Hand-over note after the visit to a lighting wholesaler.

They sell to electricians who fit out shops, restaurants and homes. They want a recessed tube spotlight: a slim white metal tube that hangs out of a trim in the ceiling and lights one table or picture. The user aims it by hand. Volume is 20,000 a year.

**Fitting**
- Ceiling: boards of 9 to 20 mm, hole 80 mm, 100 mm clear above the ceiling's face. Everything goes in through that hole.
- The electrician pushes the lamp in by hand, without tools, and can pull it out again.
- Supply: 220 to 240 V on two wires, no earth.

**Size and mass**
- Visible trim at most 95 mm across; tube at most 30 mm thick.
- Pointing straight down, the tube ends 140 to 180 mm below the ceiling.
- At most 320 g complete.

**Light**
- At most 8 W from the mains.
- Beam of 30 to 45 degrees, without glare from the side.
- Three whites, near 3000, 4000 and above 6000 K, chosen by the electrician while fitting.

**Aiming**
- At least 25 degrees of tilt to each side and 300 degrees of swivel, without twisting the wires off.
- Tilting takes 1 to 4 N at the end of the tube.
- It is aimed about once a week for ten years and must not sag.
- People will push the tube against its tilt stop, or pull the lamp down by it. 30 N at the tube's end must break nothing, though the lamp may come out of its hole.

**Environment and safety**
- Dry rooms at 25 °C, IP20, luminaire standard EN 60598.
- The LED's case stays at or below 85 °C.

**Cost**
- At most 12 euros ex works, packed.

---

**What the ceiling allows**

The lamp hangs on loose plasterboard and is held by whatever a fitter can push through an 80 mm hole. Three loads matter: the lamp's own weight, about 250 g or 2.4 N; the hand that aims it; and the 30 N of misuse. Aiming is the awkward one, because a push at the end of a long tube also tips the trim.

**1. Keep the mains out of the lamp**

A driver inside the tube would bring mains through two moving joints into metal that the user holds, with no earth. A driver above the lamp does not fit. The lamp with its cable bush stands 67.6 mm above the ceiling's face, and a 23.5 mm case leaves only 9 mm of the 100 for the lead to turn.

So the driver lies beside the lamp on the back of the board. Its case is 117 x 24.4 x 23.5 mm and goes through the hole end first. An isolating transformer gives the lamp 36 V at 150 mA, which is 5.4 W. A latching plug joins the two leads.

The LED has a 3000 K and a 6400 K string. A slide switch on the driver selects one, the other or both, which mix to about 4000 K. That costs far less than a dimming control.

**2. Two plain axes for aiming**

A ball joint would be compact, but it gives the lead no simple stop against twisting. I separate the movements.

- **Swivel:** a cone turns in the trim. Its 60.8 mm neck runs in a 61 mm bore. An open ring of 1.5 mm wire in the neck's groove rests on top of the bore and carries the head. An O-ring squeezed from 1.5 to 1.4 mm gives drag. Teeth 8 degrees wide on cone and trim meet after 344 degrees.
- **Tilt:** the tube hangs from a collar between two lugs of the cone, 27.6 mm above the flange's face. The tube meets the cone's lip at 29.7 degrees each way.

**3. Friction that holds the tube but spares the ceiling**

Each pivot is an M2.5 screw with a 4 x 3 mm shoulder, tightened on the collar's ear. The shoulder's length, not the fitter's hand, sets a disc spring under the head to about 120 N. Friction is 2 x 120 N x 0.15 x 2.2 mm, or about 80 N mm. The head's weight needs at most about 31 N mm, so the tube stays put.

At the tube's end, 185.5 mm from the pivot, this is only 0.4 N. I cannot simply raise it. The clips leave 5.4 - 2.4 = 3 N on the flange, which resists 3 x 42.5 = 130 N mm. A push of about 0.8 N at the tube's end already tips the trim.

**4. Clips that need no tool**

Screw clamps would hold harder, but they need a screwdriver. I use two sprung arms that are folded upright, pass the hole and swing down on the board.

- Each spring is 1.1 mm wire in a coil 8.2 mm across. On a 12.5 mm board it gives about 88 N mm at a reach of 32.7 mm, so each clip lifts 2.7 N.
- Folded up by 168 degrees it gives about 196 N mm, which is 1500 MPa in the wire, or about 1700 MPa with its curvature. That is high even for the moments of fitting, so the wire's grade has to be named and the spring tested for set.
- Brackets and arms are stiff channels of 0.6 mm steel. Soft tips protect the paint.

The flange is 85 mm across. A sloping foot centres the trim within 1 mm, so the flange still covers the hole's edge by 1.5 mm.

**5. The tube is the heat sink**

A cast tube would need draft: 1 degree over 200 mm adds 3.5 mm of wall. An extruded 6063 tube of 26 x 1.5 mm is straight and needs only sawing and turning. A 3 mm wall would add about 55 g and break the mass limit.

The LED sits on an aluminium seat pressed into the tube, 28.7 mm behind the outlet. About 4 W of heat leaves through 0.016 m² of tube. At 10 W/m²K that is a rise of about 25 K, plus the drops along the tube and across the thermal pad.

A moulded lens 23.2 mm across forms the beam. A black insert 14 mm deep in the outlet takes the glare.

**6. Processes for 20,000 a year and 12 euros**

- **Trim, cone, collar, cap:** die-cast A380, machined mainly at fits and threads, then powder coated with those masked. The cone turned from bar would start as about 370 g of aluminium, more than the whole product. Casting asks for draft, even walls and stock in the bores.
- **Seat:** turned from 6061 bar, left bare for contact.
- **Brackets and arms:** stamped DC01, nickel plated. They need one thickness and holes clear of bends.
- **Hinge pins:** cold headed, with a hollow tail to roll over.
- **Springs and retaining ring:** bent from spring wire, plated and baked.
- **Lens, insert, LED holder, driver case, clip tips:** injection moulded, with draft and hidden gates. The case is flame-retardant polycarbonate.
- **Driver board:** etched, populated and tested.

**Bought parts**

LED, thermal pad, wire sleeves, lens cushion, O-ring, disc springs, shoulder screws, small screws, nylon spring arbors, cable bushes, slide switch, connector and leads.

**Order of assembly**

1. Screw LED, pad and holder to the seat; solder the wires and test.
2. Press the seat into the tube with a punch through the holder's notches. Add lens and cushion; snap in the insert.
3. Put the O-ring on the cone, push the cone into the trim from below and spring in the retaining ring.
4. Screw on the brackets; push the tips on the arms; pin on arms and springs with their arbors, and roll over the pins.
5. Turn the cone so that its lugs stand between the clips. Drop in the collar; fit disc springs and pivot screws.
6. Screw in the tube from below with thread locker, then cap, bush and plug.
7. Close the driver on its bushes. Test power, colours and insulation.

**Check against the brief**

| Target | Verdict |
|---|---|
| Boards of 9 to 20 mm | Met: the clips lift about 5.4 N against 2.4 N; each gives about 82 N mm at a reach of 30 mm on the thinnest board, and 99 N mm at 37 mm on the thickest |
| 80 mm hole | **Missed: fits by size only.** The coils measure 79.9 mm across, which leaves nothing for tolerances; to be changed as below, then tested |
| 100 mm above the ceiling | Met: 67.6 mm, which leaves 32.4 mm for the lead's bend |
| Fitted by hand, removable | Met by layout; pulling it out may peak at an estimated 60 to 80 N, to be tested |
| Two-wire supply, no earth | Planned as an isolated driver in a plastic case; its circuit and insulation distances are still to be drawn, then tested at 220 to 240 V |
| Trim up to 95 mm, tube up to 30 mm | Met: 85 and 26 mm |
| Tube end 140 to 180 mm down | Met: 159.7 mm |
| 320 g | Not shown yet: about 290 g estimated, but the driver's components aren't drawn; to be added up with them and weighed |
| 8 W | About 6.9 W estimated; to be tested |
| Beam of 30 to 45 degrees, no side glare | About 36 degrees estimated; both to be tested |
| Three whites | Met by the two strings; mixed white to be tested |
| Tilt 25, swivel 300 degrees | Met: 29.7 each way, and 344 between stops; the lead's life under that twist to be tested |
| 1 to 4 N to tilt | **Missed: about 0.4 N** |
| No sag, weekly use for ten years | Holds by the sum above; wear to be tested |
| 30 N at the tube's end | To be tested; see below |
| LED case up to 85 °C | About 60 °C estimated; to be tested |
| IP20, EN 60598 | To be tested |
| 12 euros | Not costed, which must be done before release; served by castings, stock tube, bought standard parts and the slide switch |

At the tilt stop the lip bears about 43 mm below the pivot. The tube then sees 30 x 142.5 = 4,280 N mm, or 6 MPa. Each pivot takes 50 N, which bends the screw's thread to about 120 MPa. The tube is safe, as 6063-T6 yields at about 170 MPa. The screw's sum leaves out preload and the thread's notch, so its strength class has to be worked out with them. A straight pull drags the clip hinges against the hole's edge, with an estimated 25 N each in plasterboard and 40 N on a firm edge, where the brackets may take a slight set; if they do, they need thicker steel.

Two things must change:
- The light tilt is the price of small clips in plasterboard. The pivots need more friction and the clips more lift, so that tilting takes at least 1 N at the tube's end, either way and at any angle, and moves the tube and not the trim; this may make the lamp harder to pull out.
- The clip coils must become slimmer, to pass the hole at the worst tolerances. Thinner wire costs torque, so springs and arms have to be worked out together.

Two more points stay open:
- Nothing stops an arm beyond 168 degrees; forcing it on to the cap takes the wire to its limit. The new clips need a stop there.
- At large tilt the collar passes the coils by about 0.5 mm, less after paint. At the worst tolerances it may touch one, which gives way. The slimmer coils must clear it.

The model that follows still has the old clips and disc springs. I won't release it until all these changes are drawn and tried in a ceiling.

design.py (build123d, millimetres) builds the pieces and their assembly, and ends with product, the parts list, where each made piece names the folder of its shop programs. Its other words: bodies: what moves as one, the first standing still; joins: how the copies of a body hold; joints: a tree, each at 0 in the pose drawn; holds_by: the pair that keeps a setting, or hand, or load; flexible: thin and springy; stops: copies that meet at the end of a range; springs: their two ends; cables: drawn only; order: each copy with the way it comes from, and how far; show: about six seconds of the product at work; stands: false if it is held, hung or bolted down; mounted: what a wall, door or bench holds; in_place: wound, tied or threaded where it sits; yearly: how many are made in a year; spec: the ratings, loads, sizes and flows of such a product. Part 1 of 2:

FILE: design.py
"""Recessed tube spotlight, 7 W: tilts and swivels in its trim, with a remote three-colour driver."""
from math import copysign, cos, radians, sin, tan

from build123d import *


TILT, SWIVEL = 13.5, 10
TILT_STOP = 29.7  # the tube meets the cone's lip
DRAFT = 1.5
SLOPE = tan(radians(DRAFT))

# Trim, for a hole in plasterboard; heights count from the face of the flange
FLANGE_D, FLANGE_T = 85, 1.8
SKIRT_D, SKIRT_H, RIM_T = 70, 25, 1.6
RECESS_D, RECESS_H = 69, 3.2
FOOT_D, FOOT_H = 73, 5  # the brackets stand on this step
CEILING_HOLE, FOOT_PLAY = 80, 2  # the foot slopes out to the flange and centres the trim in the hole
BORE, BORE_WAIST, BORE_TOP = 61, 13.5, 20.5
FLAT_DEPTH, CLIP_SCREW_Z = 0.4, 16.5
TOOTH_ARC, TOOTH_H = 8, 1.8  # swivel stop on trim and cone
PLASTERBOARD = 12.5

# Cone
LIP_D, LIP_Z, LIP_DRAFT, SHOULDER_Z = 68.2, -3.3, 0.15, 1
MOUTH_D = 65
THROAT_D, THROAT_Z, GUTTER_Z = 35, 25, 14
NECK_D, NECK_Z, NECK_TOP, NECK_BORE = 60.8, 4.5, 27, 54.8
CORE_D, CORE_W, CORE_Z, CORE_GAP = 55.8, 1.5, 11.5, 22  # the neck is cored thin, but for a gap at each lug
RETAINER_WIRE, RETAINER_ARC = 1.5, 345  # the cone hangs by this open wire ring on the top of the trim's bore
TRACK_D, TRACK_W, TRACK_Z = 59, 1.6, BORE_TOP + 0.7  # its groove
RING_D, RING_CORD, RING_Z, GROOVE_D, GROOVE_W = 58, 1.5, 8.5, 58.2, 2.1  # O-ring, no seal: squeezed by 7%, it drags less than the clips hold
PIVOT_Z, LUG_R, LUG_Y = 27.6, 4.5, 29.65
LUG_T, LUG_FLAT, LUG_CUTTER = 2, 13, 4

# Tilt pivots: each screw is tightened with its shoulder on the ear, and that sets the disc spring on which its head rubs
SCREW_D, SCREW_HEAD = 2.5, (5, 2.1)
PIVOT_D, PIVOT_PLAY, PIVOT_L, PIVOT_THREAD = 4, 0.05, 3, 5  # the shoulder, in a reamed hole of the lug
DISC_D, DISC_BORE, DISC_T, DISC_FREE, DISC_SET = 8, 4.2, 0.3, 0.55, 0.35  # DIN 2093 B 8
PIVOT_GIVE = 0.15  # lug and ear are drawn unloaded; the disc spring bends them together by so much, and then stands at its set height
SCREW_Y = LUG_Y + DISC_SET - PIVOT_GIVE

# Collar, cap and tube; the collar's heights count from the pivot
PLATE_L, PLATE_W, PLATE_CORNER, PLATE_T, PLATE_TOP = 56, 41.5, 8, 1.5, 14.5
PLATE_EDGE = 0.5
RIB_L, RIB_W, RIB_CORNER, RIB_T, RIB_H = 55, 36.5, 5.5, 1.5, 1.7
EAR_R, EAR_T = 4, 5.3
EAR_Y = SCREW_Y - PIVOT_L
STAY_T, STAY_H = 3, 5.5  # a web from the hub to each ear bears the disc spring's pull
HUB_D, HUB_Z, HUB_TOP, HUB_BORE = 31, 7, 22, 22  # M31 x 0.75 outside
PITCH, RELIEF_W = 0.75, 1.5  # fine threads of tube and cap
HUB_RELIEF_D, TUBE_RELIEF_D, CAP_RELIEF_D = 29.8, 26.4, 31.4
CAP_D, CAP_Z, CAP_H = 34.8, PLATE_TOP + 0.5, 22
CAP_T, CAP_THREAD = 1.3, 6.5
TUBE_D, TUBE_L = 26, 200
TUBE_WALL, TUBE_TOP, TUBE_THREAD = 1.5, 14.5, 9  # M26 x 0.75

# Strain relief bushings: hole, across its flats, thickest panel, head, head's height, length, cord
LEAD_D, MAINS_D = 3.8, 5.2
LEAD_BUSH, MAINS_BUSH = (8, 7.3, 1.6, 11, 4.8, 12, LEAD_D), (10, 9, 2, 13, 5.6, 14, MAINS_D)

# Light engine; heights count from the outlet
OUTLET_D, OUTLET_EDGE, INSERT_D, INSERT_L = 24.2, 0.2, 24, 14
BARREL_D, SPIGOT_D, STEP_Z, LEAD_IN = 23.6, 23.4, 6, 0.8  # behind the outlet, the tube's bore and the insert step down
TAB_W, TAB_L, SLIT, BARB_D, BARB_Z, CATCH_D = 4, 7, 0.8, 24.3, 12.5, 24.4  # the insert snaps into a groove that leaves 0.8 of wall
GATE_SINK = 0.5  # insert, lens and holder are gated on a flat, sunk so far that the vestige stays inside their outline
LENS_D, LENS_H, LENS_RIM, LENS_NOSE = 23.2, 10.5, 1.2, 10.4
BOWL_D, BOWL_R = 21.2, 50  # the lens's bowl, across its top and the radius of its flank, for a beam of about 36 degrees
CUSHION_D, CUSHION_BORE, CUSHION_T, CUSHION_SET = 23, 20, 2, 1.4  # a foam ring on the insert presses the lens into the holder
HOLDER_D, HOLDER_T, HOLDER_RECESS, HOLDER_SCREW_Y = 23, 3.4, 0.6, 9
PRONG_D, PRONG_X, PRONG_Y = 4, 5.3, 10.5  # four notches in the holder let a punch press on the seat
LED_W, LED_T, LED_FACE = 13.5, 1, 7  # standard 1313 chip-on-board
PAD_W, PAD_T, PAD_SET = 12, 1, 0.8  # the holder squeezes the thermal pad by a fifth
LED_POCKET = PAD_SET + LED_T
SEAT_D, SEAT_L, SEAT_GRIP, SEAT_EDGE = 23.4, 7, 0.05, 0.1  # press fit H7/u6
WIRE_HOLE, WIRE_SINK, WIRE_HOLE_X = 3, 4, 8.7
LENS_Z = INSERT_L + CUSHION_SET
SEAT_Z = LENS_Z + LENS_H + HOLDER_T - HOLDER_RECESS

# Clips; lengths count down from the hinge
HINGE_Z, ARM_ANGLE, ARM_LIFT = 36.4, 8, 168
STRIP, BEND_R, WEB_TOP = 0.6, 0.5, 5.8
BRACKET_BACK, ARM_BACK = 1.5, 2.1  # from the hinge to the back of each web; the arm is deeper, and takes the bracket's cheeks
EYE_R, EYE_HOLE, WAIST, CHEEK_H, RAMP = 2.1, 2.15, 2.5, 2.3, 3  # the waist is the width of a cheek between its eye and the web
BRACKET_W, BRACKET_L, BRACKET_HOLE = 17.4, HINGE_Z - FOOT_H, 2.7
ARM_W, ARM_L = 18.8, 24
TONGUE_W, TONGUE_L, KICK_Z, KICK, KICK_R = 15, 11.5, 26.5, 6, 2
NOTCH_BACK, NOTCH_L, NOTCH_DEPTH = 4, 2.5, 0.6  # barbs on the tongue keep the tip on
TIP_W, TIP_T, TIP_L, TIP_FLARE, TIP_DEPTH = 18, 3.3, 11, 6, 9.5
PIN_D, PIN_HEAD_D, PIN_HEAD_T, PIN_ROLL_D, PIN_BORE, PIN_GRIP = 2, 3.7, 0.6, 3.2, 1.2, ARM_W
WIRE, COIL_R, COIL_PITCH, COIL_TURNS = 1.1, 3.55, 1.12, 12
KNEE, KNEE_R, BRACKET_LEG, ARM_LEG = 80, 2.2, 5, 10
ARBOR_D, ARBOR_BORE, ARBOR_L = 5, 2.2, 15  # centres the coil on the pin
PRELOAD = 57  # degrees by which the coil is wound up at rest; on the board each clip lifts 2.7 N

# Driver, lying on the back of the ceiling; heights count from the seam of its case
CASE_L, CASE_W, CASE_WALL, CASE_SIDE, BASE_H, COVER_H = 117, 24.4, 1.6, 2.3, 10, 13.5  # 2 stay free over the bulk capacitor's vent
BOARD_L, BOARD_W, BOARD_T, BOARD_Z = 94, 19, 1.2, -5.4
STOP_X, POST_X, CASE_RIB, BOARD_PLAY = BOARD_L / 2 + 0.9, BOARD_L / 2 - 3, 1.2, 0.2
LAP_L, LAP_T, LAP_H, LAP_PLAY = BOARD_L, 1.1, 2.5, 0.1  # along the board, a lip of the base laps the seam
CASE_SCREWS, BOSS_D = [(side * (CASE_L / 2 - 5.8), side * 7.6) for side in (1, -1)], 5.2
CASE_ENDS = [Pos(side * CASE_L / 2) * Rot(0, side * 90, 0) for side in (-1, 1)]
MAINS_PADS = [(2.5 - BOARD_L / 2, y) for y in (3.5, -3.5)]
LEAD_PADS = [(BOARD_L / 2 - 2.5, y) for y in (-4, 0, 4)]
SWITCH_L, SWITCH_W, SWITCH_H, LEVER_L, LEVER_W, LEVER_T = 10.6, 4.4, 4.5, 5, 2, 1.5  # its lever stands 2.3 out of the side of the case
SWITCH_X, SWITCH_Y, SWITCH_STEP, SWITCH_PINS, SWITCH_LEGS = 37, (SWITCH_W - BOARD_W) / 2, 2, (-3, -1, 1, 3), (-5.1, 5.1)

# Latching connector in the lamp lead, JST SM with 3 poles at 2.5
SOCKET_L, SOCKET_W, SOCKET_H, PLUG_L, PLUG_W, PLUG_H, PLUG_IN = 20, 10.6, 7.4, 16, 8.2, 5, 8
POLES, LATCH_W, CATCH_X, CATCH_H = (-2.5, 0, 2.5), 3, 3, 0.6

UP, DOWN = (Align.CENTER, Align.CENTER, Align.MIN), (Align.CENTER, Align.CENTER, Align.MAX)


def corners(sketch, *points):
    """The sketch's corners nearest to these points."""
    return [sketch.vertices().sort_by_distance(point)[0] for point in points]


def skirt_r(z):
    return SKIRT_D / 2 - (z - FLANGE_T) * SLOPE


def on_flat(z):
    """A place on the skirt's flat at that height: x points out, z up along the draft."""
    return Pos(skirt_r(z) - FLAT_DEPTH, 0, z) * Rot(0, -DRAFT, 0)


def trim_casting():
    flange, foot, toe = FLANGE_D / 2, FOOT_D / 2, (CEILING_HOLE - FOOT_PLAY) / 2
    recess, bore, top = RECESS_D / 2, BORE / 2, skirt_r(SKIRT_H)
    with BuildPart() as trim:
        with BuildSketch(Plane.XZ) as section:
            Polygon((recess, 0), (flange, 0), (flange, FLANGE_T), (toe, FLANGE_T), (foot, FOOT_H),
                    (skirt_r(FOOT_H), FOOT_H), (top, SKIRT_H), (top - RIM_T, SKIRT_H), (top - RIM_T - 0.3, BORE_TOP),
                    (bore - 0.3, BORE_TOP), (bore - 0.75, BORE_WAIST), (bore - 0.3, FOOT_H + 1.8), (bore + 1, FOOT_H),
                    (recess - 2, RECESS_H), (recess - 0.2, RECESS_H), align=None)
            fillet(corners(section, (flange, 0), (flange, FLANGE_T), (top, SKIRT_H)), 0.4)
            fillet(corners(section, (toe, FLANGE_T), (skirt_r(FOOT_H), FOOT_H), (top - RIM_T, BORE_TOP), (recess, RECESS_H)), 0.6)
        revolve(axis=Axis.Z)
        with BuildSketch(Plane.XY.offset(FOOT_H)):  # flats for the brackets
            with PolarLocations(skirt_r(FOOT_H) - FLAT_DEPTH + 2, 2):
                Rectangle(4, BRACKET_W)
        extrude(amount=SKIRT_H, taper=-DRAFT, mode=Mode.SUBTRACT)
        with BuildSketch(Plane.XZ.rotated((0, 0, 90 - TOOTH_ARC / 2))):  # stop tooth
            with Locations((recess - 2, RECESS_H - TOOTH_H)):
                Rectangle(2.5, TOOTH_H + 0.5, align=Align.MIN)
        revolve(axis=Axis.Z, revolution_arc=TOOTH_ARC)
    return trim.part


def make_trim():
    with BuildPart() as trim:
        add(trim_casting())
        Cylinder(BORE / 2, SKIRT_H, align=UP, mode=Mode.SUBTRACT)
        with Locations(*[Rot(0, 0, side) * on_flat(CLIP_SCREW_Z) * Rot(0, 90, 0) for side in (0, 180)]):
            Hole(SCREW_D / 2, 5)
    return trim.part


def cone_casting():
    lip, neck, bore, throat, top = LIP_D / 2, NECK_D / 2, NECK_BORE / 2, THROAT_D / 2, PIVOT_Z + LUG_R
    with BuildPart() as cone:
        with BuildSketch(Plane.XZ) as section:
            Polygon((MOUTH_D / 2, LIP_Z), (lip - LIP_DRAFT, LIP_Z), (lip, SHOULDER_Z), (lip - 2, SHOULDER_Z),
                    (neck + 0.8, NECK_Z), (neck + 0.25, top + 1), (bore, top + 1), (bore - 0.7, GUTTER_Z),
                    (bore - 2.2, GUTTER_Z), (throat + 1.9, THROAT_Z), (throat, THROAT_Z), align=None)
            fillet(corners(section, (MOUTH_D / 2, LIP_Z), (lip, LIP_Z), (throat, THROAT_Z)), 0.3)
            fillet(corners(section, (lip - 2, SHOULDER_Z), (bore - 0.7, GUTTER_Z), (bore - 2.2, GUTTER_Z)), 0.7)
        revolve(axis=Axis.Z)
        with BuildSketch(Plane.XY.offset(CORE_Z)):
            Circle(CORE_D / 2)
            Circle(CORE_D / 2 - CORE_W, mode=Mode.SUBTRACT)
            Rectangle(CORE_GAP, CORE_D, mode=Mode.SUBTRACT)
        extrude(amount=top - CORE_Z, taper=-2, mode=Mode.SUBTRACT)
        with BuildSketch(Plane.XZ):  # the neck rises only in two lugs
            with Locations((0, NECK_TOP)):
                Rectangle(LIP_D, 10, align=(Align.CENTER, Align.MIN))
            with Locations((0, PIVOT_Z)):
                Circle(LUG_R, mode=Mode.SUBTRACT)
        extrude(amount=lip, both=True, mode=Mode.SUBTRACT)
        with BuildSketch(Plane.XZ.rotated((0, 0, -90 - TOOTH_ARC / 2))):  # stop tooth
            with Locations((neck + 0.6, SHOULDER_Z - 0.5)):
                Rectangle(2.8, TOOTH_H + 0.5, align=Align.MIN)
        revolve(axis=Axis.Z, revolution_arc=TOOTH_ARC)
    return cone.part


def make_cone():
    with BuildPart() as cone:
        add(cone_casting())
        with BuildSketch(Plane.XZ):  # turned neck, with grooves for drag ring and retaining ring
            with Locations((NECK_D / 2, NECK_Z)):
                Rectangle(2, NECK_TOP, align=Align.MIN)
            with Locations((GROOVE_D / 2, RING_Z)):
                Rectangle(2, GROOVE_W, align=(Align.MIN, Align.CENTER))
            with Locations((TRACK_D / 2, TRACK_Z)):
                Rectangle(2, TRACK_W, align=(Align.MIN, Align.CENTER))
        revolve(axis=Axis.Z, mode=Mode.SUBTRACT)
        with BuildSketch(Plane.XY.offset(PIVOT_Z - LUG_R)):  # seats for the disc springs, and room for the ears
            with GridLocations(0, 2 * LUG_Y + LUG_CUTTER, 1, 2):
                SlotCenterToCenter(LUG_FLAT + LUG_CUTTER, LUG_CUTTER)
            with GridLocations(0, 2 * (LUG_Y - LUG_T) - LUG_CUTTER, 1, 2):
                SlotCenterToCenter(LUG_FLAT, LUG_CUTTER)
        extrude(amount=3 * LUG_R, mode=Mode.SUBTRACT)
        with Locations(Pos(0, 0, PIVOT_Z) * Rot(90, 0, 0)):
            Hole(PIVOT_D / 2)
    return cone.part


def oblong(length, width, corner):
    with BuildSketch() as outline:
        Circle(length / 2)
        Rectangle(width, length, mode=Mode.INTERSECT)
        fillet(outline.vertices(), corner)
    return outline.sketch


def collar_casting():
    under, hub, bore = PLATE_TOP - PLATE_T, HUB_D / 2, (TUBE_D - PITCH) / 2
    rib = under - RIB_H
    with BuildPart() as collar:
        with BuildSketch(Plane.XY.offset(under)):
            add(oblong(RIB_L, RIB_W, RIB_CORNER))
        extrude(amount=-under - EAR_R, taper=1)
        with BuildSketch(Plane.XY.offset(under)):  # pocket inside the rib
            add(oblong(RIB_L - 2 * RIB_T, RIB_W - 2 * RIB_T, RIB_CORNER - RIB_T))
            Rectangle(PLATE_W, 2 * (EAR_Y - EAR_T) - 0.4, mode=Mode.INTERSECT)
        extrude(amount=-under - EAR_R, taper=-2, mode=Mode.SUBTRACT)
        with BuildSketch(Plane.XZ) as ears:  # below the rib only the ears stand
            Polygon((-EAR_R, 0), (EAR_R, 0), (EAR_R + 0.3, rib), (PLATE_W, rib), (PLATE_W, under),
                    (-PLATE_W, under), (-PLATE_W, rib), (-EAR_R - 0.3, rib), align=None)
            fillet(ears.vertices().group_by(Axis.Y)[1].sort_by(Axis.X)[1:3], 1.5)
            Circle(EAR_R)
        extrude(amount=PLATE_L / 2, both=True, mode=Mode.INTERSECT)
        with BuildSketch(Plane.XY.offset(under)):  # stays behind the ears
            Rectangle(STAY_T, 2 * EAR_Y - EAR_T)
            Circle(hub - 1, mode=Mode.SUBTRACT)
        extrude(amount=-STAY_H, taper=2)
        with BuildSketch(Plane.XY.offset(PLATE_TOP)):
            add(oblong(PLATE_L, PLATE_W, PLATE_CORNER))
            Circle(hub - 1, mode=Mode.SUBTRACT)
        extrude(amount=-PLATE_T)
        fillet(collar.faces().sort_by(Axis.Z)[-1].outer_wire().edges(), PLATE_EDGE)
        with BuildSketch(Plane.XZ) as section:  # hub
            Polygon((bore - 0.3, HUB_Z), (hub - 0.2, HUB_Z), (hub, under), (hub + 1.1, under),
                    (CAP_D / 2, PLATE_TOP - 0.5), (CAP_D / 2, CAP_Z + 0.3), (hub + 0.55, CAP_Z + 0.3),
                    (hub + 0.3, HUB_TOP), (hub - 2.2, HUB_TOP), (hub - 2.6, TUBE_TOP + 2), (HUB_BORE / 2, TUBE_TOP + 2),
                    (HUB_BORE / 2 + 0.15, TUBE_TOP - 0.3), (bore - 0.7, TUBE_TOP - 0.3), align=None)
            fillet(corners(section, (hub, under), (hub + 0.55, CAP_Z), (hub - 2.6, TUBE_TOP + 2)), 0.8)
        revolve(axis=Axis.Z)
        fillet(collar.edges().filter_by(Axis.Y).filter_by_position(Axis.Z, under - 0.1, under + 0.1).filter_by_position(Axis.X, -STAY_T, STAY_T), 0.8)
    return collar.part


def make_collar():
    with BuildPart() as collar:
        add(collar_casting())
        with BuildSketch(Plane.XZ):  # threads for cap and tube, with their reliefs
            with Locations((HUB_D / 2, CAP_Z)):
                Rectangle(2, HUB_TOP, align=Align.MIN)
            with Locations((HUB_RELIEF_D / 2, CAP_Z)):
                Rectangle(2, RELIEF_W, align=Align.MIN)
            with Locations((0, TUBE_TOP)):
                Rectangle(TUBE_D / 2, TUBE_THREAD, align=(Align.MIN, Align.MAX))
                Rectangle(TUBE_RELIEF_D / 2, RELIEF_W, align=(Align.MIN, Align.MAX))
        revolve(axis=Axis.Z, mode=Mode.SUBTRACT)
        with GridLocations(0, 2 * EAR_Y + 2, 1, 2):  # seats for the screws' shoulders
            Box(3 * EAR_R, 2, 2 * LUG_R, mode=Mode.SUBTRACT)
        with Locations(Rot(90, 0, 0)):
            Hole(SCREW_D / 2)
    return collar.part


def flatted(d, flats):
    """Section of a strain relief bushing, and of its hole."""
    with BuildSketch() as section:
        Circle(d / 2)
        Rectangle(d, flats, mode=Mode.INTERSECT)
    return section.sketch


def cap_casting():
    bore = (HUB_D - PITCH) / 2 - 0.3
    with BuildPart() as cap:
        with BuildSketch():
            Circle(CAP_D / 2)
        extrude(amount=CAP_H, taper=1)
        fillet(cap.edges().sort_by(Axis.Z)[-1], 0.6)
        with BuildSketch():
            Circle(bore)
        extrude(amount=CAP_H - CAP_T, taper=2.2, mode=Mode.SUBTRACT)
        fillet(cap.edges().filter_by_position(Axis.Z, CAP_H - CAP_T - 0.1, CAP_H - CAP_T + 0.1), 1)
        with BuildSketch(Plane.XY.offset(CAP_H)):
            add(flatted(*LEAD_BUSH[:2]))
        extrude(amount=-CAP_T, taper=-2, mode=Mode.SUBTRACT)
    return cap.part


def make_cap():
    with BuildPart() as cap:
        add(cap_casting())
        Cylinder(HUB_D / 2, CAP_THREAD, align=UP, mode=Mode.SUBTRACT)
        with Locations((0, 0, CAP_THREAD)):
            Cylinder(CAP_RELIEF_D / 2, RELIEF_W, align=UP, mode=Mode.SUBTRACT)
    return cap.part


def make_tube():
    with BuildPart() as tube:
        Cylinder(TUBE_D / 2, TUBE_L, align=UP)
        chamfer(tube.edges().sort_by(Axis.Z)[-1], 0.5)
        chamfer(tube.edges().sort_by(Axis.Z)[0], OUTLET_EDGE)
        Hole(TUBE_D / 2 - TUBE_WALL)
        Cylinder(SEAT_D / 2, SEAT_Z + SEAT_L, align=UP, mode=Mode.SUBTRACT)
        for wide, narrow, z in ((BARREL_D, SEAT_D, SEAT_Z), (OUTLET_D, BARREL_D, STEP_Z + LEAD_IN)):  # each step has a lead-in
            Cylinder(wide / 2, z - LEAD_IN, align=UP, mode=Mode.SUBTRACT)
            with Locations((0, 0, z)):
                Cone(wide / 2, narrow / 2, LEAD_IN, align=DOWN, mode=Mode.SUBTRACT)
        with Locations((0, 0, BARB_Z)):
            Cylinder(CATCH_D / 2, INSERT_L - BARB_Z, align=UP, mode=Mode.SUBTRACT)
    return tube.part


def make_seat():
    with BuildPart() as seat:
        Cylinder((SEAT_D + SEAT_GRIP) / 2, SEAT_L, align=UP)
        chamfer(seat.edges().filter_by(GeomType.CIRCLE), SEAT_EDGE)
        with Locations((0, 0, SEAT_L)), GridLocations(2 * WIRE_HOLE_X, 0, 2, 1):
            CounterSinkHole(WIRE_HOLE / 2, WIRE_SINK / 2, counter_sink_angle=90)
        with GridLocations(0, 2 * HOLDER_SCREW_Y, 1, 2):
            Hole(1)  # M2
    return seat.part


def make_sleeve():
    with BuildPart() as sleeve:
        Cylinder(WIRE_HOLE / 2 + 0.05, SEAT_L + 1, align=UP)
        Hole(WIRE_HOLE / 2 - 0.25)
    return sleeve.part


def make_pad():
    with BuildPart() as pad:
        Box(PAD_W, PAD_W, PAD_T, align=DOWN)
    return pad.part


def make_led():
    with BuildPart() as led:
        Box(LED_W, LED_W, LED_T, align=DOWN)
        Cylinder(LED_FACE / 2, LED_T + 0.5, align=DOWN)
    return led.part

def make_holder():
    with BuildPart() as holder:
        with BuildSketch():
            Circle(HOLDER_D / 2)
            split(bisect_by=Plane.ZX.offset(HOLDER_D / 2 - GATE_SINK), keep=Keep.BOTTOM)  # flat for the gate
        extrude(amount=-HOLDER_T, taper=1)
        Box(LED_W + 0.2, LED_W + 0.2, LED_POCKET, align=DOWN, mode=Mode.SUBTRACT)
        with BuildSketch():  # window, and room for the solder joints
            Circle(LENS_NOSE / 2 - 0.9)
            SlotOverall(2 * WIRE_HOLE_X + WIRE_HOLE + 0.3, 4.6)
            with GridLocations(2 * PRONG_X, 2 * PRONG_Y, 2, 2):
                Circle(PRONG_D / 2)
        extrude(amount=-HOLDER_T, mode=Mode.SUBTRACT)
        with Locations((0, 0, -HOLDER_T)):  # the lens centres in this recess
            Cone(LENS_NOSE / 2 + 0.6, LENS_NOSE / 2 + 0.1, HOLDER_RECESS, align=UP, mode=Mode.SUBTRACT)
        with GridLocations(0, 2 * HOLDER_SCREW_Y, 1, 2):
            Hole(1.1)
    return holder.part

def make_lens():
    """Total internal reflection lens: the bowl turns wide rays forward, the dome the middle ones."""
    rim, nose = LENS_D / 2, LENS_NOSE / 2
    with BuildPart() as lens:
        with BuildSketch(Plane.XZ):
            with BuildLine():
                Polyline((0, 3), (5, 3), (5.6, 0), (rim, 0), (rim, LENS_RIM), (BOWL_D / 2, LENS_RIM))
                RadiusArc((BOWL_D / 2, LENS_RIM), (nose, LENS_H), -BOWL_R)
                Polyline((nose, LENS_H), (nose - 0.9, LENS_H), (nose - 1.3, 5))
                TangentArc((0, 6.5), (nose - 1.3, 5), tangent=(1, 0))
                Line((0, 6.5), (0, 3))
            make_face()
        revolve(axis=Axis.Z)
        split(bisect_by=Plane.YZ.offset(rim - GATE_SINK), keep=Keep.BOTTOM)  # flat for the gate
    return lens.part


def make_cushion():
    with BuildPart() as cushion:  # drawn free
        Cylinder(CUSHION_D / 2, CUSHION_T)
        Hole(CUSHION_BORE / 2)
    return cushion.part


def make_insert():
    outer, spigot = INSERT_D / 2, SPIGOT_D / 2
    with BuildPart() as insert:
        with BuildSketch(Plane.XZ):
            Polygon((outer - 1, 0), (outer, 0), (outer, STEP_Z), (spigot, STEP_Z + LEAD_IN), (spigot, INSERT_L),
                    (spigot - 1.5, INSERT_L), align=None)
        revolve(axis=Axis.Z)
        with BuildSketch(*[Plane.XZ.rotated((0, 0, side - 10)) for side in (90, -90)]):  # two barbs
            Polygon((spigot - 0.5, BARB_Z), (BARB_D / 2, BARB_Z), (spigot, INSERT_L), (spigot - 0.5, INSERT_L), align=None)
        revolve(axis=Axis.Z, revolution_arc=20)
        with Locations((0, 0, INSERT_L)), GridLocations(TAB_W + SLIT, 0, 2, 1):  # each on a springy tab
            Box(SLIT, 2 * INSERT_D, TAB_L, align=DOWN, mode=Mode.SUBTRACT)
        with Locations((spigot, 0, INSERT_L)):  # flat for the gate
            Box(4, INSERT_D, GATE_SINK, align=DOWN, mode=Mode.SUBTRACT)
    return insert.part


def cheek(length, back):
    """Side of a clip channel about its eye, from the end of the bend outward; its far end is a ramp for the ceiling's edge."""
    root = STRIP + BEND_R - back
    return [(root, -length), (CHEEK_H - back, RAMP - length), (root + WAIST, 1.2 - WEB_TOP), (EYE_R, -1), (EYE_R, 0),
            (-EYE_R, 0), (-EYE_R, -1), (root, 1.2 - WEB_TOP)]


def channel(width, length, back):
    """Bracket and arm are both a channel with two eyes, open toward +x."""
    bend = STRIP + BEND_R
    with BuildPart() as part:
        with BuildSketch(Plane.XY.offset(-WEB_TOP)):
            with Locations((2 * bend - back, 0)):
                RectangleRounded(4 * bend, width, bend)
                RectangleRounded(4 * bend - 2 * STRIP, width - 2 * STRIP, BEND_R, mode=Mode.SUBTRACT)
            split(bisect_by=Plane.YZ.offset(bend - back), keep=Keep.BOTTOM)
        extrude(amount=WEB_TOP - length)
        with BuildSketch(*[Plane.XZ.offset(side * (width - STRIP) / 2) for side in (1, -1)]) as side:
            Polygon(*cheek(length, back), align=None)
            fillet(side.vertices().filter_by_position(Axis.Y, -length - 1, -0.5).filter_by(lambda v: abs(v.X + back - bend) > 0.1), 0.8)
            Circle(EYE_R)
            Circle(EYE_HOLE / 2, mode=Mode.SUBTRACT)
        extrude(amount=STRIP / 2, both=True)
    return part.part


def make_bracket():
    with BuildPart() as bracket:
        add(channel(BRACKET_W, BRACKET_L, BRACKET_BACK))
        with Locations(Pos(0, 0, CLIP_SCREW_Z - HINGE_Z) * Rot(0, 90, 0)):
            Hole(BRACKET_HOLE / 2)
    return bracket.part


# The end of the tongue, on its middle plane, after the outward kick
KICK_AXIS = Axis((-ARM_BACK - KICK_R, 0, -KICK_Z), (0, 1, 0))
TONGUE = Pos(KICK_AXIS.position) * Rot(0, KICK, 0) * Pos(KICK_R + STRIP / 2, 0, -TONGUE_L)


def make_arm():
    with BuildPart() as arm:
        add(channel(ARM_W, ARM_L, ARM_BACK))
        with Locations((STRIP / 2 - ARM_BACK, 0, -KICK_Z)):
            Box(STRIP, TONGUE_W, KICK_Z - ARM_L, align=UP)
        revolve(arm.faces().sort_by(Axis.Z)[0], KICK_AXIS, KICK)
        with BuildSketch(Plane(TONGUE * Rot(0, 90, 0))) as tongue:
            Rectangle(TONGUE_L, TONGUE_W, align=(Align.MAX, Align.CENTER))
            fillet(tongue.vertices().group_by(Axis.X)[-1], 1)
            for y in (TONGUE_W / 2, -TONGUE_W / 2):
                Polygon((-NOTCH_BACK, y), (-NOTCH_BACK, y - copysign(NOTCH_DEPTH, y)), (-NOTCH_BACK - NOTCH_L, y), align=None, mode=Mode.SUBTRACT)
        extrude(amount=STRIP / 2, both=True)
    return arm.part


def make_tip():
    with BuildPart() as tip:
        with BuildSketch(Plane.XY.offset(TIP_DEPTH - TIP_L)):
            RectangleRounded(TIP_T, TIP_W, 1)
        extrude(amount=TIP_FLARE, taper=3.5)  # the sleeve swells toward its end
        extrude(tip.faces().sort_by(Axis.Z)[-1], TIP_L - TIP_FLARE, taper=0.5)
        fillet(tip.edges().group_by(Axis.Z)[0], 0.7)
        fillet(tip.edges().group_by(Axis.Z)[-1], 0.3)
        with BuildSketch():  # the oval pocket is stretched over the tongue
            SlotOverall(TONGUE_W - 0.5, 1.3, rotation=90)
        extrude(amount=TIP_DEPTH, mode=Mode.SUBTRACT)
    return tip.part


def make_pin():
    with BuildPart() as pin:
        Cylinder(PIN_HEAD_D / 2, PIN_HEAD_T, align=DOWN)
        with Locations((0, 0, PIN_GRIP)):
            Cylinder(PIN_ROLL_D / 2, PIN_HEAD_T, align=UP)
        Cylinder(PIN_D / 2, PIN_GRIP, align=UP)
        with Locations((0, 0, PIN_GRIP + PIN_HEAD_T)):
            Hole(PIN_BORE / 2, 1.2)
        rims = pin.edges().filter_by(GeomType.CIRCLE).group_by(Axis.Z)
        fillet(rims[0], 0.2)
        fillet(rims[-1], 0.45)
    return pin.part


# Each leg of the spring leaves the coil, crosses the top of a web and lies along its back: first the bracket's, then the arm's
COIL_ANGLE = 360 * COIL_TURNS + 180 + ARM_ANGLE + 2 * KNEE
COIL_L = COIL_ANGLE / 360 * COIL_PITCH
LEG_X = [back + WIRE / 2 for back in (BRACKET_BACK, ARM_BACK)]
SHIN = [(x + COIL_R * cos(radians(KNEE)) - KNEE_R * (1 - cos(radians(KNEE)))) / sin(radians(KNEE)) for x in LEG_X]
KNEE_Z = [-(COIL_R + KNEE_R) * sin(radians(KNEE)) - shin * cos(radians(KNEE)) for shin in SHIN]


def spring_path():
    with BuildLine() as path:
        coil = Helix(COIL_PITCH, COIL_L, COIL_R)
        for end, way, length in ((0, -1, BRACKET_LEG), (1, 1, ARM_LEG)):
            start = coil @ end
            outward = Vector(start.X, start.Y).normalized()
            along = way * Vector(-outward.Y, outward.X)
            shin = Spline(start, start + along * SHIN[end], tangents=(way * (coil % end), along))
            down = along * cos(radians(KNEE)) + outward * sin(radians(KNEE))
            knee = TangentArc(shin @ 1, shin @ 1 + (along + down) * KNEE_R * tan(radians(KNEE / 2)), tangent=along)
            Line(knee @ 1, knee @ 1 + down * length)
    return path.wire()


def make_spring():
    path = spring_path()
    with BuildPart() as spring:
        with BuildSketch(Plane(path @ 0, x_dir=(0, 0, 1), z_dir=path % 0)):
            Circle(WIRE / 2)
        sweep(path=path)
    return spring.part


def make_arbor():
    with BuildPart() as arbor:
        Cylinder(ARBOR_D / 2, ARBOR_L)
        Hole(ARBOR_BORE / 2)
    return arbor.part


def cord_ways():
    """At each end of the case: the bushing's hole, and a way over the board's stop."""
    with BuildPart() as ways:
        for end, bush in zip(CASE_ENDS, (MAINS_BUSH, LEAD_BUSH)):
            extrude(end * flatted(*bush[:2]), CASE_L / 2 - STOP_X + CASE_RIB, both=True)
    return ways.part


def lever_way():
    """The notch in the base's side in which the switch's lever slides."""
    with BuildPart() as notch:
        with Locations((SWITCH_X, -CASE_W / 2, BOARD_Z + BOARD_T + (SWITCH_H - LEVER_T - 1) / 2)):
            Box(LEVER_W + 2 * SWITCH_STEP + 1, 2 * CASE_SIDE + 1, BASE_H, align=UP)
    return notch.part


def case_half(way, height, screw_hole, hole_depth, post_end):
    """Base (way -1) or cover (way 1): a shell with seats for the bushings, screw bosses, and stops and posts for the board."""
    inner = height - CASE_WALL
    with BuildPart() as half:
        with BuildSketch():
            RectangleRounded(CASE_L, CASE_W, 3)
        extrude(amount=way * height, taper=1)
        fillet(half.edges().group_by(Axis.Z)[0 if way < 0 else -1], 1.5)
        with BuildSketch():
            RectangleRounded(CASE_L - 2 * CASE_WALL, CASE_W - 2 * CASE_SIDE, 1.4)
            with GridLocations(2 * STOP_X, 0, 2, 1):
                Rectangle(CASE_RIB, CASE_W, mode=Mode.SUBTRACT)
            with Locations(*[(x, y + copysign(BOSS_D / 2, y)) for x, y in CASE_SCREWS]):
                SlotCenterToCenter(BOSS_D, BOSS_D, rotation=90, mode=Mode.SUBTRACT)
        extrude(amount=way * inner, taper=0.7, mode=Mode.SUBTRACT)
        add(cord_ways(), mode=Mode.SUBTRACT)
        with BuildSketch(Plane.XY.offset(post_end)):
            with GridLocations(2 * POST_X, BOARD_W, 2, 2):
                Rectangle(CASE_RIB, 3)
        extrude(amount=way * (inner + 0.5) - post_end, taper=-0.5)
        with Locations((0, 0, -way * height / 2)), GridLocations(0, BOARD_W + 4.4, 1, 2):  # room for the other half's walls
            Box(CASE_L, 4, height, mode=Mode.SUBTRACT)
        with BuildSketch():  # screw holes, widest at the seam
            with Locations(*CASE_SCREWS):
                Circle(screw_hole / 2)
        extrude(amount=way * hole_depth, taper=0.5, mode=Mode.SUBTRACT)
    return half.part


LAPS = GridLocations(0, CASE_W - 2 * CASE_SIDE + LAP_T, 1, 2)


def make_base():
    with BuildPart() as base:
        add(case_half(-1, BASE_H, 1.9, 7.5, BOARD_Z))
        with LAPS:
            Box(LAP_L, LAP_T, LAP_H, align=UP)
        add(lever_way(), mode=Mode.SUBTRACT)
    return base.part


def make_cover():
    with BuildPart() as cover:
        add(case_half(1, COVER_H, 2.65, COVER_H, BOARD_Z + BOARD_T + BOARD_PLAY))
        with LAPS:
            Box(LAP_L + 2 * LAP_PLAY, LAP_T + 2 * LAP_PLAY, LAP_H + LAP_PLAY, align=UP, mode=Mode.SUBTRACT)
    return cover.part


def make_board():
    with BuildPart() as board:
        with BuildSketch():
            Rectangle(BOARD_L, BOARD_W)
            with Locations(*[(SWITCH_X + x, SWITCH_Y) for x in SWITCH_PINS]):
                Circle(0.45, mode=Mode.SUBTRACT)
            with Locations(*[(SWITCH_X + x, SWITCH_Y) for x in SWITCH_LEGS]):
                Circle(0.75, mode=Mode.SUBTRACT)
        extrude(amount=BOARD_T)
    return board.part


def make_switch_body():
    with BuildPart() as body:
        Box(SWITCH_L, SWITCH_W, SWITCH_H, align=UP)
        with Locations((0, -SWITCH_W / 2, SWITCH_H / 2)):
            Box(2 * SWITCH_STEP + LEVER_W + 0.2, 2, LEVER_T + 0.2, mode=Mode.SUBTRACT)
        with Locations(*[(x, 0) for x in SWITCH_PINS]):
            Box(0.6, 0.4, 3, align=DOWN)
        with Locations(*[(x, 0) for x in SWITCH_LEGS]):
            Box(0.3, 1.1, 3, align=DOWN)
    return body.part


def make_switch_lever():
    with BuildPart() as lever:
        with Locations((0, -SWITCH_W / 2 - LEVER_L, SWITCH_H / 2)):
            Box(LEVER_W, LEVER_L + 0.95, LEVER_T, align=(Align.CENTER, Align.MIN, Align.CENTER))
    return lever.part


def make_socket():
    """Its mouth is at x = 0, and the plug comes from +x."""
    top = SOCKET_H / 2
    with BuildPart() as socket:
        Box(SOCKET_L, SOCKET_W, SOCKET_H, align=(Align.MAX, Align.CENTER, Align.CENTER))
        Box(2 * PLUG_IN, PLUG_W + 0.2, PLUG_H + 0.2, mode=Mode.SUBTRACT)
        with BuildSketch(Plane.XZ):  # catch
            Polygon((-CATCH_X, top), (-0.5, top), (-CATCH_X, top + CATCH_H), align=None)
        extrude(amount=LATCH_W / 2, both=True)
    return socket.part


def make_plug():
    under, root, hook = SOCKET_H / 2 + CATCH_H + 0.1, PLUG_L - PLUG_IN, -CATCH_X - 0.1
    with BuildPart() as plug:
        with Locations((-PLUG_IN, 0)):
            Box(PLUG_L, PLUG_W, PLUG_H, align=(Align.MIN, Align.CENTER, Align.CENTER))
        with BuildSketch(Plane.XZ):  # latch
            Polygon((root - 1.5, 0), (root, 0), (root, under + 1), (hook - 2, under + 1), (hook - 2, under),
                    (hook, under - CATCH_H), (hook, under), (root - 1.5, under), align=None)
        extrude(amount=LATCH_W / 2, both=True)
    return plug.part


def make_screw(d, length, head_d, head_h):
    """Pan head screw with a cross recess."""
    with BuildPart() as screw:
        Cylinder(head_d / 2, head_h, align=UP)
        fillet(screw.edges().sort_by(Axis.Z)[-1], 0.55 * head_h)
        Cylinder(d / 2, length, align=DOWN)
        chamfer(screw.edges().sort_by(Axis.Z)[0], 0.12 * d)
        with BuildSketch(Plane.XZ, Plane.YZ):
            with Locations((0, head_h)):
                Trapezoid(1.15 * d, 0.65 * head_h, 55, rotation=180, align=(Align.CENTER, Align.MIN))
        extrude(amount=0.12 * d, both=True, mode=Mode.SUBTRACT)
    return screw.part


def make_pivot_screw():
    with BuildPart() as screw:
        add(make_screw(SCREW_D, PIVOT_L + PIVOT_THREAD, *SCREW_HEAD))
        Cylinder((PIVOT_D - PIVOT_PLAY) / 2, PIVOT_L, align=DOWN)
    return screw.part


def make_disc():
    with BuildPart() as disc:  # drawn free; the screw presses it down
        with BuildSketch(Plane.XZ):
            Polygon((DISC_D / 2, 0), (DISC_D / 2, DISC_T), (DISC_BORE / 2, DISC_FREE), (DISC_BORE / 2, DISC_FREE - DISC_T), align=None)
        revolve(axis=Axis.Z)
    return disc.part


def make_retainer():
    with BuildPart() as ring:
        with BuildSketch(Plane.XZ):
            with Locations(((TRACK_D + RETAINER_WIRE) / 2, 0)):
                Circle(RETAINER_WIRE / 2)
        revolve(axis=Axis.Z, revolution_arc=RETAINER_ARC)
    return ring.part


def make_drag_ring():
    with BuildPart() as ring:  # stretched into its groove
        Torus((GROOVE_D + RING_CORD) / 2, RING_CORD / 2)
    return ring.part


def make_bush(hole, flats, panel, head, head_t, length, cord):
    neck = panel + 0.1
    with BuildPart() as bush:
        Cylinder(hole / 2 - 0.1, neck, align=DOWN)
        with Locations((0, 0, -neck)):  # snaps behind the panel
            Cone(hole / 2 - 0.9, hole / 2 + 0.5, length - head_t - neck, align=DOWN)
        Box(head, flats - 0.2, 2 * length, mode=Mode.INTERSECT)
        extrude(flatted(head, flats + 2.4), head_t)
        fillet(bush.edges().group_by(Axis.Z)[-1], 0.8)
        Hole(cord / 2)
    return bush.part


# Where the groups stand
TRIM = Pos(0, 0, (TUBE_L - TUBE_TOP) * cos(radians(TILT)) + TUBE_D / 2 * sin(radians(TILT)) - PIVOT_Z)
CONE = TRIM * Rot(0, 0, SWIVEL)
HEAD = CONE * Pos(0, 0, PIVOT_Z) * Rot(0, TILT, 0)
OUTLET = HEAD * Pos(0, 0, TUBE_TOP - TUBE_L)
SEAT = OUTLET * Pos(0, 0, SEAT_Z)
CAP_TOP = HEAD * Pos(0, 0, CAP_Z + CAP_H)
PIVOTS = [HEAD * Rot(0, 0, side) * Rot(90, 0, 0) for side in (0, 180)]
SIDES = [TRIM * Rot(0, 0, side) for side in (0, 180)]
HINGES = [side * on_flat(FOOT_H) * Pos(BRACKET_BACK, 0, BRACKET_L) for side in SIDES]
ARMS = [hinge * Rot(0, -ARM_ANGLE, 0) * Rot(0, 0, 180) for hinge in HINGES]
CEILING = TRIM * Pos(-7, 60, FLANGE_T + PLASTERBOARD) * Rot(0, 0, -84)
CONNECTOR = CEILING * Pos(-20, 0, SOCKET_H / 2)
DRIVER = CEILING * Pos(-75 - CASE_L / 2, 0, BASE_H)
BOARD = DRIVER * Pos(0, 0, BOARD_Z)
SWITCH = BOARD * Pos(SWITCH_X, SWITCH_Y, BOARD_T)

if __name__ == "__main__":
    bracket, arm, tip, pin, spring = make_bracket(), make_arm(), make_tip(), make_pin(), make_spring()
    disc, arbor, sleeve = make_disc(), make_arbor(), make_sleeve()
    lead_bush, mains_bush = make_bush(*LEAD_BUSH), make_bush(*MAINS_BUSH)
    pivot_screw, clip_screw = make_pivot_screw(), make_screw(SCREW_D, 4, *SCREW_HEAD)
    holder_screw, case_screw = make_screw(2, 6, 4, 1.6), make_screw(2.2, 19, 4.2, 1.8)
    assembly = Compound(children=[
        TRIM * make_trim(),  # Trim-1
        CONE * make_cone(),  # Cone-1
        CONE * Pos(0, 0, RING_Z) * make_drag_ring(),  # Drag ring-1
        CONE * Pos(0, 0, TRACK_Z + (TRACK_W - RETAINER_WIRE) / 2) * make_retainer(),  # Retaining ring-1
        HEAD * make_collar(),  # Collar-1
        *[pivot * Pos(0, 0, LUG_Y) * disc for pivot in PIVOTS],  # Disc spring
        *[pivot * Pos(0, 0, SCREW_Y) * pivot_screw for pivot in PIVOTS],  # Pivot screw
        HEAD * Pos(0, 0, CAP_Z) * make_cap(),  # Cap-1
        CAP_TOP * lead_bush,  # Strain relief bush-1
        OUTLET * make_tube(),  # Tube-1
        SEAT * make_seat(),  # LED seat-1
        *[SEAT * Pos(x, 0, -0.5) * sleeve for x in (WIRE_HOLE_X, -WIRE_HOLE_X)],  # Wire sleeve
        SEAT * make_pad(),  # Thermal pad-1
        SEAT * Pos(0, 0, -PAD_SET) * make_led(),  # LED-1
        SEAT * make_holder(),  # LED holder-1
        *[SEAT * Pos(0, y, -HOLDER_T) * Rot(180, 0, 0) * holder_screw for y in (HOLDER_SCREW_Y, -HOLDER_SCREW_Y)],  # Holder screw
        OUTLET * Pos(0, 0, LENS_Z) * make_lens(),  # Lens-1
        OUTLET * Pos(0, 0, LENS_Z - CUSHION_SET / 2) * make_cushion(),  # Lens cushion-1
        OUTLET * Rot(0, 0, 90) * make_insert(),  # Anti-glare insert-1
        *[hinge * bracket for hinge in HINGES],  # Clip bracket
        *[side * on_flat(CLIP_SCREW_Z) * Pos(STRIP) * Rot(0, 90, 0) * clip_screw for side in SIDES],  # Clip screw
        *[place * arm for place in ARMS],  # Clip arm
        *[place * TONGUE * tip for place in ARMS],  # Clip tip
        *[hinge * Rot(90, 0, 0) * Pos(0, 0, -PIN_GRIP / 2) * pin for hinge in HINGES],  # Hinge pin
        *[hinge * Rot(90, 0, 0) * Rot(0, 0, -KNEE) * Pos(0, 0, -COIL_L / 2) * spring for hinge in HINGES],  # Clip spring
        *[hinge * Rot(90, 0, 0) * arbor for hinge in HINGES],  # Spring arbor
        DRIVER * make_base(),  # Driver base-1
        BOARD * make_board(),  # Driver board-1
        SWITCH * make_switch_body(),  # Colour switch body-1
        SWITCH * make_switch_lever(),  # Colour switch lever-1
        DRIVER * CASE_ENDS[1] * lead_bush,  # Strain relief bush-2
        DRIVER * CASE_ENDS[0] * mains_bush,  # Mains strain relief-1
        DRIVER * make_cover(),  # Driver cover-1
        *[DRIVER * Pos(x, y, COVER_H) * case_screw for x, y in CASE_SCREWS],  # Case screw
        CONNECTOR * make_socket(),  # Lead socket-1
        CONNECTOR * make_plug(),  # Lead plug-1
    ])


def at(place, *point):
    return list((place * Pos(*point)).position)


def way(place, *direction):
    return list((place * Pos(*direction)).position - place.position)


def made(folder, material, finish, **more):
    return {"folder": folder, "material": material, "finish": finish, **more}


def thread(male, d, pitch, start, end):
    return {"male": male, "d": d, "pitch": pitch, "from": start, "to": end}


def on_cable(body, place, point, direction):
    return [body, at(place, *point), way(place, *direction)]


# The lamp lead runs from inside the tube, through the cap, in a slack loop to its plug; the driver's lead runs from the socket to the board
LEAD = [on_cable("head", SEAT, (0, 0, 22), (0, 0, 1)), on_cable("head", CAP_TOP, (0, 0, 5), (0, 0, 1)),
        on_cable("head", CAP_TOP, (0, 14, 15), (0, 1, 0)),
        *[on_cable("trim", CONNECTOR, (x, 0, z), direction) for x, z, direction in (
            (-12, 42, (0, 0, -1)), (8, 26, (1, 0, 0)), (30, 12, (0, 0, -1)), (PLUG_L - PLUG_IN + 6, 0, (-1, 0, 0)))]]

OUTPUT = [on_cable("trim", CONNECTOR, (-SOCKET_L - 6, 0, 0), (-1, 0, 0)),
          *[on_cable("trim", DRIVER, (x, 0, 0), (-1, 0, 0)) for x in (CASE_L / 2 + 6, STOP_X)]]
MAINS = [on_cable("trim", DRIVER, (x, 0, 0), (1, 0, 0)) for x in (-CASE_L / 2 - 100, -STOP_X)]
LED_PADS = [(5.6, 1.2), (-5.6, 0), (5.6, -1.2)]  # warm, common plus, cool
CABLES = [{"d": d, "finish": "white plastic", "through": run} for d, run in ((LEAD_D, LEAD), (LEAD_D, OUTPUT), (MAINS_D, MAINS))]

for (x, y), pole, pad, colour in zip(LED_PADS, POLES, LEAD_PADS, ("yellow", "red", "black")):
    side = 1 if x > 0 else -1
    CABLES += [{"d": 1.1, "finish": colour + " plastic", "through": run} for run in (
        [on_cable("head", SEAT, (x, y, -LED_POCKET - 0.55), (side, 0, 0)),
         *[on_cable("head", SEAT, (side * WIRE_HOLE_X, y / 2, z), (0, 0, 1)) for z in (-0.5, SEAT_L + 0.5)],
         *LEAD, on_cable("trim", CONNECTOR, (PLUG_L - PLUG_IN, pole, 0), (-1, 0, 0))],
        [on_cable("trim", CONNECTOR, (-SOCKET_L, pole, 0), (-1, 0, 0)), *OUTPUT, on_cable("trim", BOARD, (*pad, BOARD_T), (0, 0, -1))])]
for pad, colour in zip(MAINS_PADS, ("brown", "blue")):
    CABLES.append({"d": 2, "finish": colour + " plastic", "through": [*MAINS, on_cable("trim", BOARD, (*pad, BOARD_T), (0, 0, -1))]})

CLIPS = (1, 2)
WHITE, CASTING = "white paint", "aluminium A380"
COLOUR_SWITCH = f"slide switch SP3T 50 V 0.3 A, {SWITCH_L} x {SWITCH_W}, {SWITCH_STEP} mm travel, lever {LEVER_L}, right angle"

product = {
    "name": "Recessed tube spotlight",
    "yearly": 20000,
    "pieces": {
        "Trim": made("trim", CASTING, WHITE),
        "Cone": made("cone", CASTING, WHITE),
        "Collar": made("collar", CASTING, WHITE, threads=[thread(False, TUBE_D, PITCH, [0, 0, HUB_Z], [0, 0, TUBE_TOP - RELIEF_W]),
                                                          thread(True, HUB_D, PITCH, [0, 0, CAP_Z + RELIEF_W], [0, 0, HUB_TOP])]),
        "Cap": made("cap", CASTING, WHITE, threads=[thread(False, HUB_D, PITCH, [0, 0, 0], [0, 0, CAP_THREAD])]),
        "Tube": made("tube", "aluminium 6063-T6", WHITE, threads=[thread(True, TUBE_D, PITCH, [0, 0, TUBE_L - TUBE_THREAD], [0, 0, TUBE_L])]),
        "LED seat": made("seat", "aluminium 6061-T6", "aluminium"),
        "LED holder": made("holder", "PBT-GF30 V0", "white plastic"),
        "Lens": made("lens", "PC", "clear"),
        "Anti-glare insert": made("insert", "PC", "black plastic"),
        "Clip bracket": made("bracket", "steel DC01", "nickel"),
        "Clip arm": made("arm", "steel DC01", "nickel"),
        "Clip tip": made("tip", "TPE", "black plastic"),
        "Hinge pin": made("pin", "cold-heading steel C10C", "zinc steel", set=True),
        "Clip spring": made("spring", "spring steel", "nickel", flexible=True),
        "Retaining ring": made("retainer", "spring steel", "zinc steel", flexible=True),
        "Driver base": made("base", "PC V0", "white plastic"),
        "Driver cover": made("cover", "PC V0", "white plastic"),
        "Driver board": made("board", "FR4", "green plastic"),
        "LED": {"bought": "COB LED 13.5 x 13.5, 36 V 6 W, 3000 and 6400 K strings", "material": "aluminium", "finish": "#f2c12e plastic", "grams": 0.6},
        "Thermal pad": {"bought": f"thermal pad {PAD_W} x {PAD_W} x {PAD_T}, 6 W/mK", "material": "silicone", "finish": "grey rubber", "grams": 0.4},
        "Wire sleeve": {"bought": f"silicone sleeving 2.5 x 0.3, {SEAT_L + 1} long", "material": "silicone", "finish": "white rubber", "grams": 0.03},
        "Lens cushion": {"bought": f"silicone sponge washer {CUSHION_BORE} x {CUSHION_D} x {CUSHION_T}", "material": "foam", "finish": "black rubber", "grams": 0.1},
        "Lead plug": {"bought": "connector JST SMP-03V, 3 poles, 250 V 3 A", "material": "pa6", "finish": "black plastic", "grams": 0.6},
        "Lead socket": {"bought": "connector JST SMR-03V, 3 poles, 250 V 3 A", "material": "pa6", "finish": "black plastic", "grams": 0.9},
        "Colour switch body": {"bought": COLOUR_SWITCH, "material": "zinc steel", "finish": "zinc steel", "grams": 0.5},
        "Colour switch lever": {"bought": COLOUR_SWITCH, "material": "pom", "finish": "black plastic", "grams": 0.1},
        "Strain relief bush": {"bought": "strain relief bushing, hole 8 x 7.3, round cord 3.8", "material": "pa6", "finish": "white plastic", "grams": 0.5},
        "Mains strain relief": {"bought": "strain relief bushing, hole 10 x 9, round cord 5", "material": "pa6", "finish": "white plastic", "grams": 1},
        "Drag ring": {"bought": f"O-ring {RING_D} x {RING_CORD}, silicone 50 Shore A, greased", "material": "silicone", "finish": "red rubber", "grams": 0.4},
        "Disc spring": {"bought": f"disc spring DIN 2093 B, {DISC_D} x {DISC_BORE} x {DISC_T}, 118 N", "material": "spring steel", "finish": "blackened steel",
                        "grams": 0.1, "flexible": True},
        "Spring arbor": {"bought": f"round spacer M2 x {ARBOR_L}, bore {ARBOR_BORE}, outside {ARBOR_D}, nylon", "material": "PA6", "finish": "black plastic", "grams": 0.3},
        "Pivot screw": {"bought": f"shoulder screw {PIVOT_D} x {PIVOT_L}, M{SCREW_D} x {PIVOT_THREAD}, pan head, cross recess, hardened", "material": "zinc steel",
                        "finish": "zinc steel", "grams": 0.7, "threads": [thread(True, SCREW_D, 0.45, [0, 0, -PIVOT_L], [0, 0, -PIVOT_L - PIVOT_THREAD])]},
        "Clip screw": {"bought": "ISO7045 M2.5x4"},
        "Holder screw": {"bought": "ISO7045 M2x6"},
        "Case screw": {"bought": "TAPPING 2.2x19"},
    },
    "bodies": {
        "trim": ["Trim-1"],
        "cone": ["Cone-1", "Drag ring-1", "Retaining ring-1", "Disc spring-1", "Disc spring-2"],
        "head": ["Collar-1", "Cap-1", "Strain relief bush-1", "Tube-1", "LED seat-1", "LED-1", "LED holder-1", "Holder screw-1",
                 "Holder screw-2", "Lens-1", "Anti-glare insert-1", "Pivot screw-1", "Pivot screw-2",
                 "Lens cushion-1", "Thermal pad-1", "Wire sleeve-1", "Wire sleeve-2"],
        **{f"arm {n}": [f"Clip arm-{n}", f"Clip tip-{n}", f"Hinge pin-{n}"] for n in CLIPS},
        "lever": ["Colour switch lever-1"],
    },
    "joins": [
        ["LED seat-1", "Tube-1", "press"], ["Anti-glare insert-1", "Tube-1", "snap"],
        ["Wire sleeve-1", "LED seat-1", "press"], ["Wire sleeve-2", "LED seat-1", "press"],
        *[[copy, "Collar-1", "glue"] for copy in ("Tube-1", "Pivot screw-1", "Pivot screw-2")],  # thread locker on screwed joints
        ["Strain relief bush-1", "Cap-1", "snap"], ["Colour switch body-1", "Driver board-1", "solder"],
        ["Retaining ring-1", "Cone-1", "snap"], ["Lead plug-1", "Lead socket-1", "snap"],
        *[[f"Clip tip-{n}", f"Clip arm-{n}", "press"] for n in CLIPS],
        *[[f"Hinge pin-{n}", f"Clip arm-{n}", "stake"] for n in CLIPS],  # rolled over on the arm's eyes; it turns in the bracket's
    ],
    "joints": [
        {"name": "swivel", "type": "hinge", "on": "trim", "moves": "cone", "at": at(TRIM, 0, 0, RING_Z), "axis": [0, 0, 1],
         "range": [TOOTH_ARC - 180 - SWIVEL, 180 - TOOTH_ARC - SWIVEL], "holds_by": ["Drag ring-1", "Trim-1"]},
        {"name": "tilt", "type": "hinge", "on": "cone", "moves": "head", "at": at(HEAD, 0, 0, 0), "axis": way(HEAD, 0, 1, 0),
         "range": [-TILT_STOP - TILT, TILT_STOP - TILT], "holds_by": ["Disc spring-1", "Pivot screw-1"]},
        # A clip is lifted until it stands upright and passes the ceiling's hole; no stop ends it there
        *[{"name": f"clip {n}", "type": "hinge", "on": "trim", "moves": f"arm {n}", "at": at(hinge, 0, 0, 0),
           "axis": way(hinge, 0, -1, 0), "range": [0, ARM_LIFT]} for n, hinge in zip(CLIPS, HINGES)],
        {"name": "colour", "type": "slide", "on": "trim", "moves": "lever", "at": at(SWITCH, 0, -SWITCH_W / 2, SWITCH_H / 2), "axis": way(SWITCH, 1, 0, 0),
         "range": [-SWITCH_STEP, SWITCH_STEP]},
    ],
    "stops": [
        *[{"joint": "swivel", "at": side * (180 - TOOTH_ARC) - SWIVEL, "between": ["Cone-1", "Trim-1"]} for side in (1, -1)],
        *[{"joint": "tilt", "at": side * TILT_STOP - TILT, "between": ["Tube-1", "Cone-1"]} for side in (1, -1)],
        *[{"joint": f"clip {n}", "at": 0, "between": [f"Clip tip-{n}", "Trim-1"]} for n in CLIPS],
    ],
    "springs": [{"copy": f"Clip spring-{n}", "from": ["trim", at(hinge, -LEG_X[0], COIL_L / 2, KNEE_Z[0] - BRACKET_LEG)],
                 "to": [f"arm {n}", at(arm, -LEG_X[1], COIL_L / 2, KNEE_Z[1] - ARM_LEG)]} for n, hinge, arm in zip(CLIPS, HINGES, ARMS)],
    "cables": CABLES,
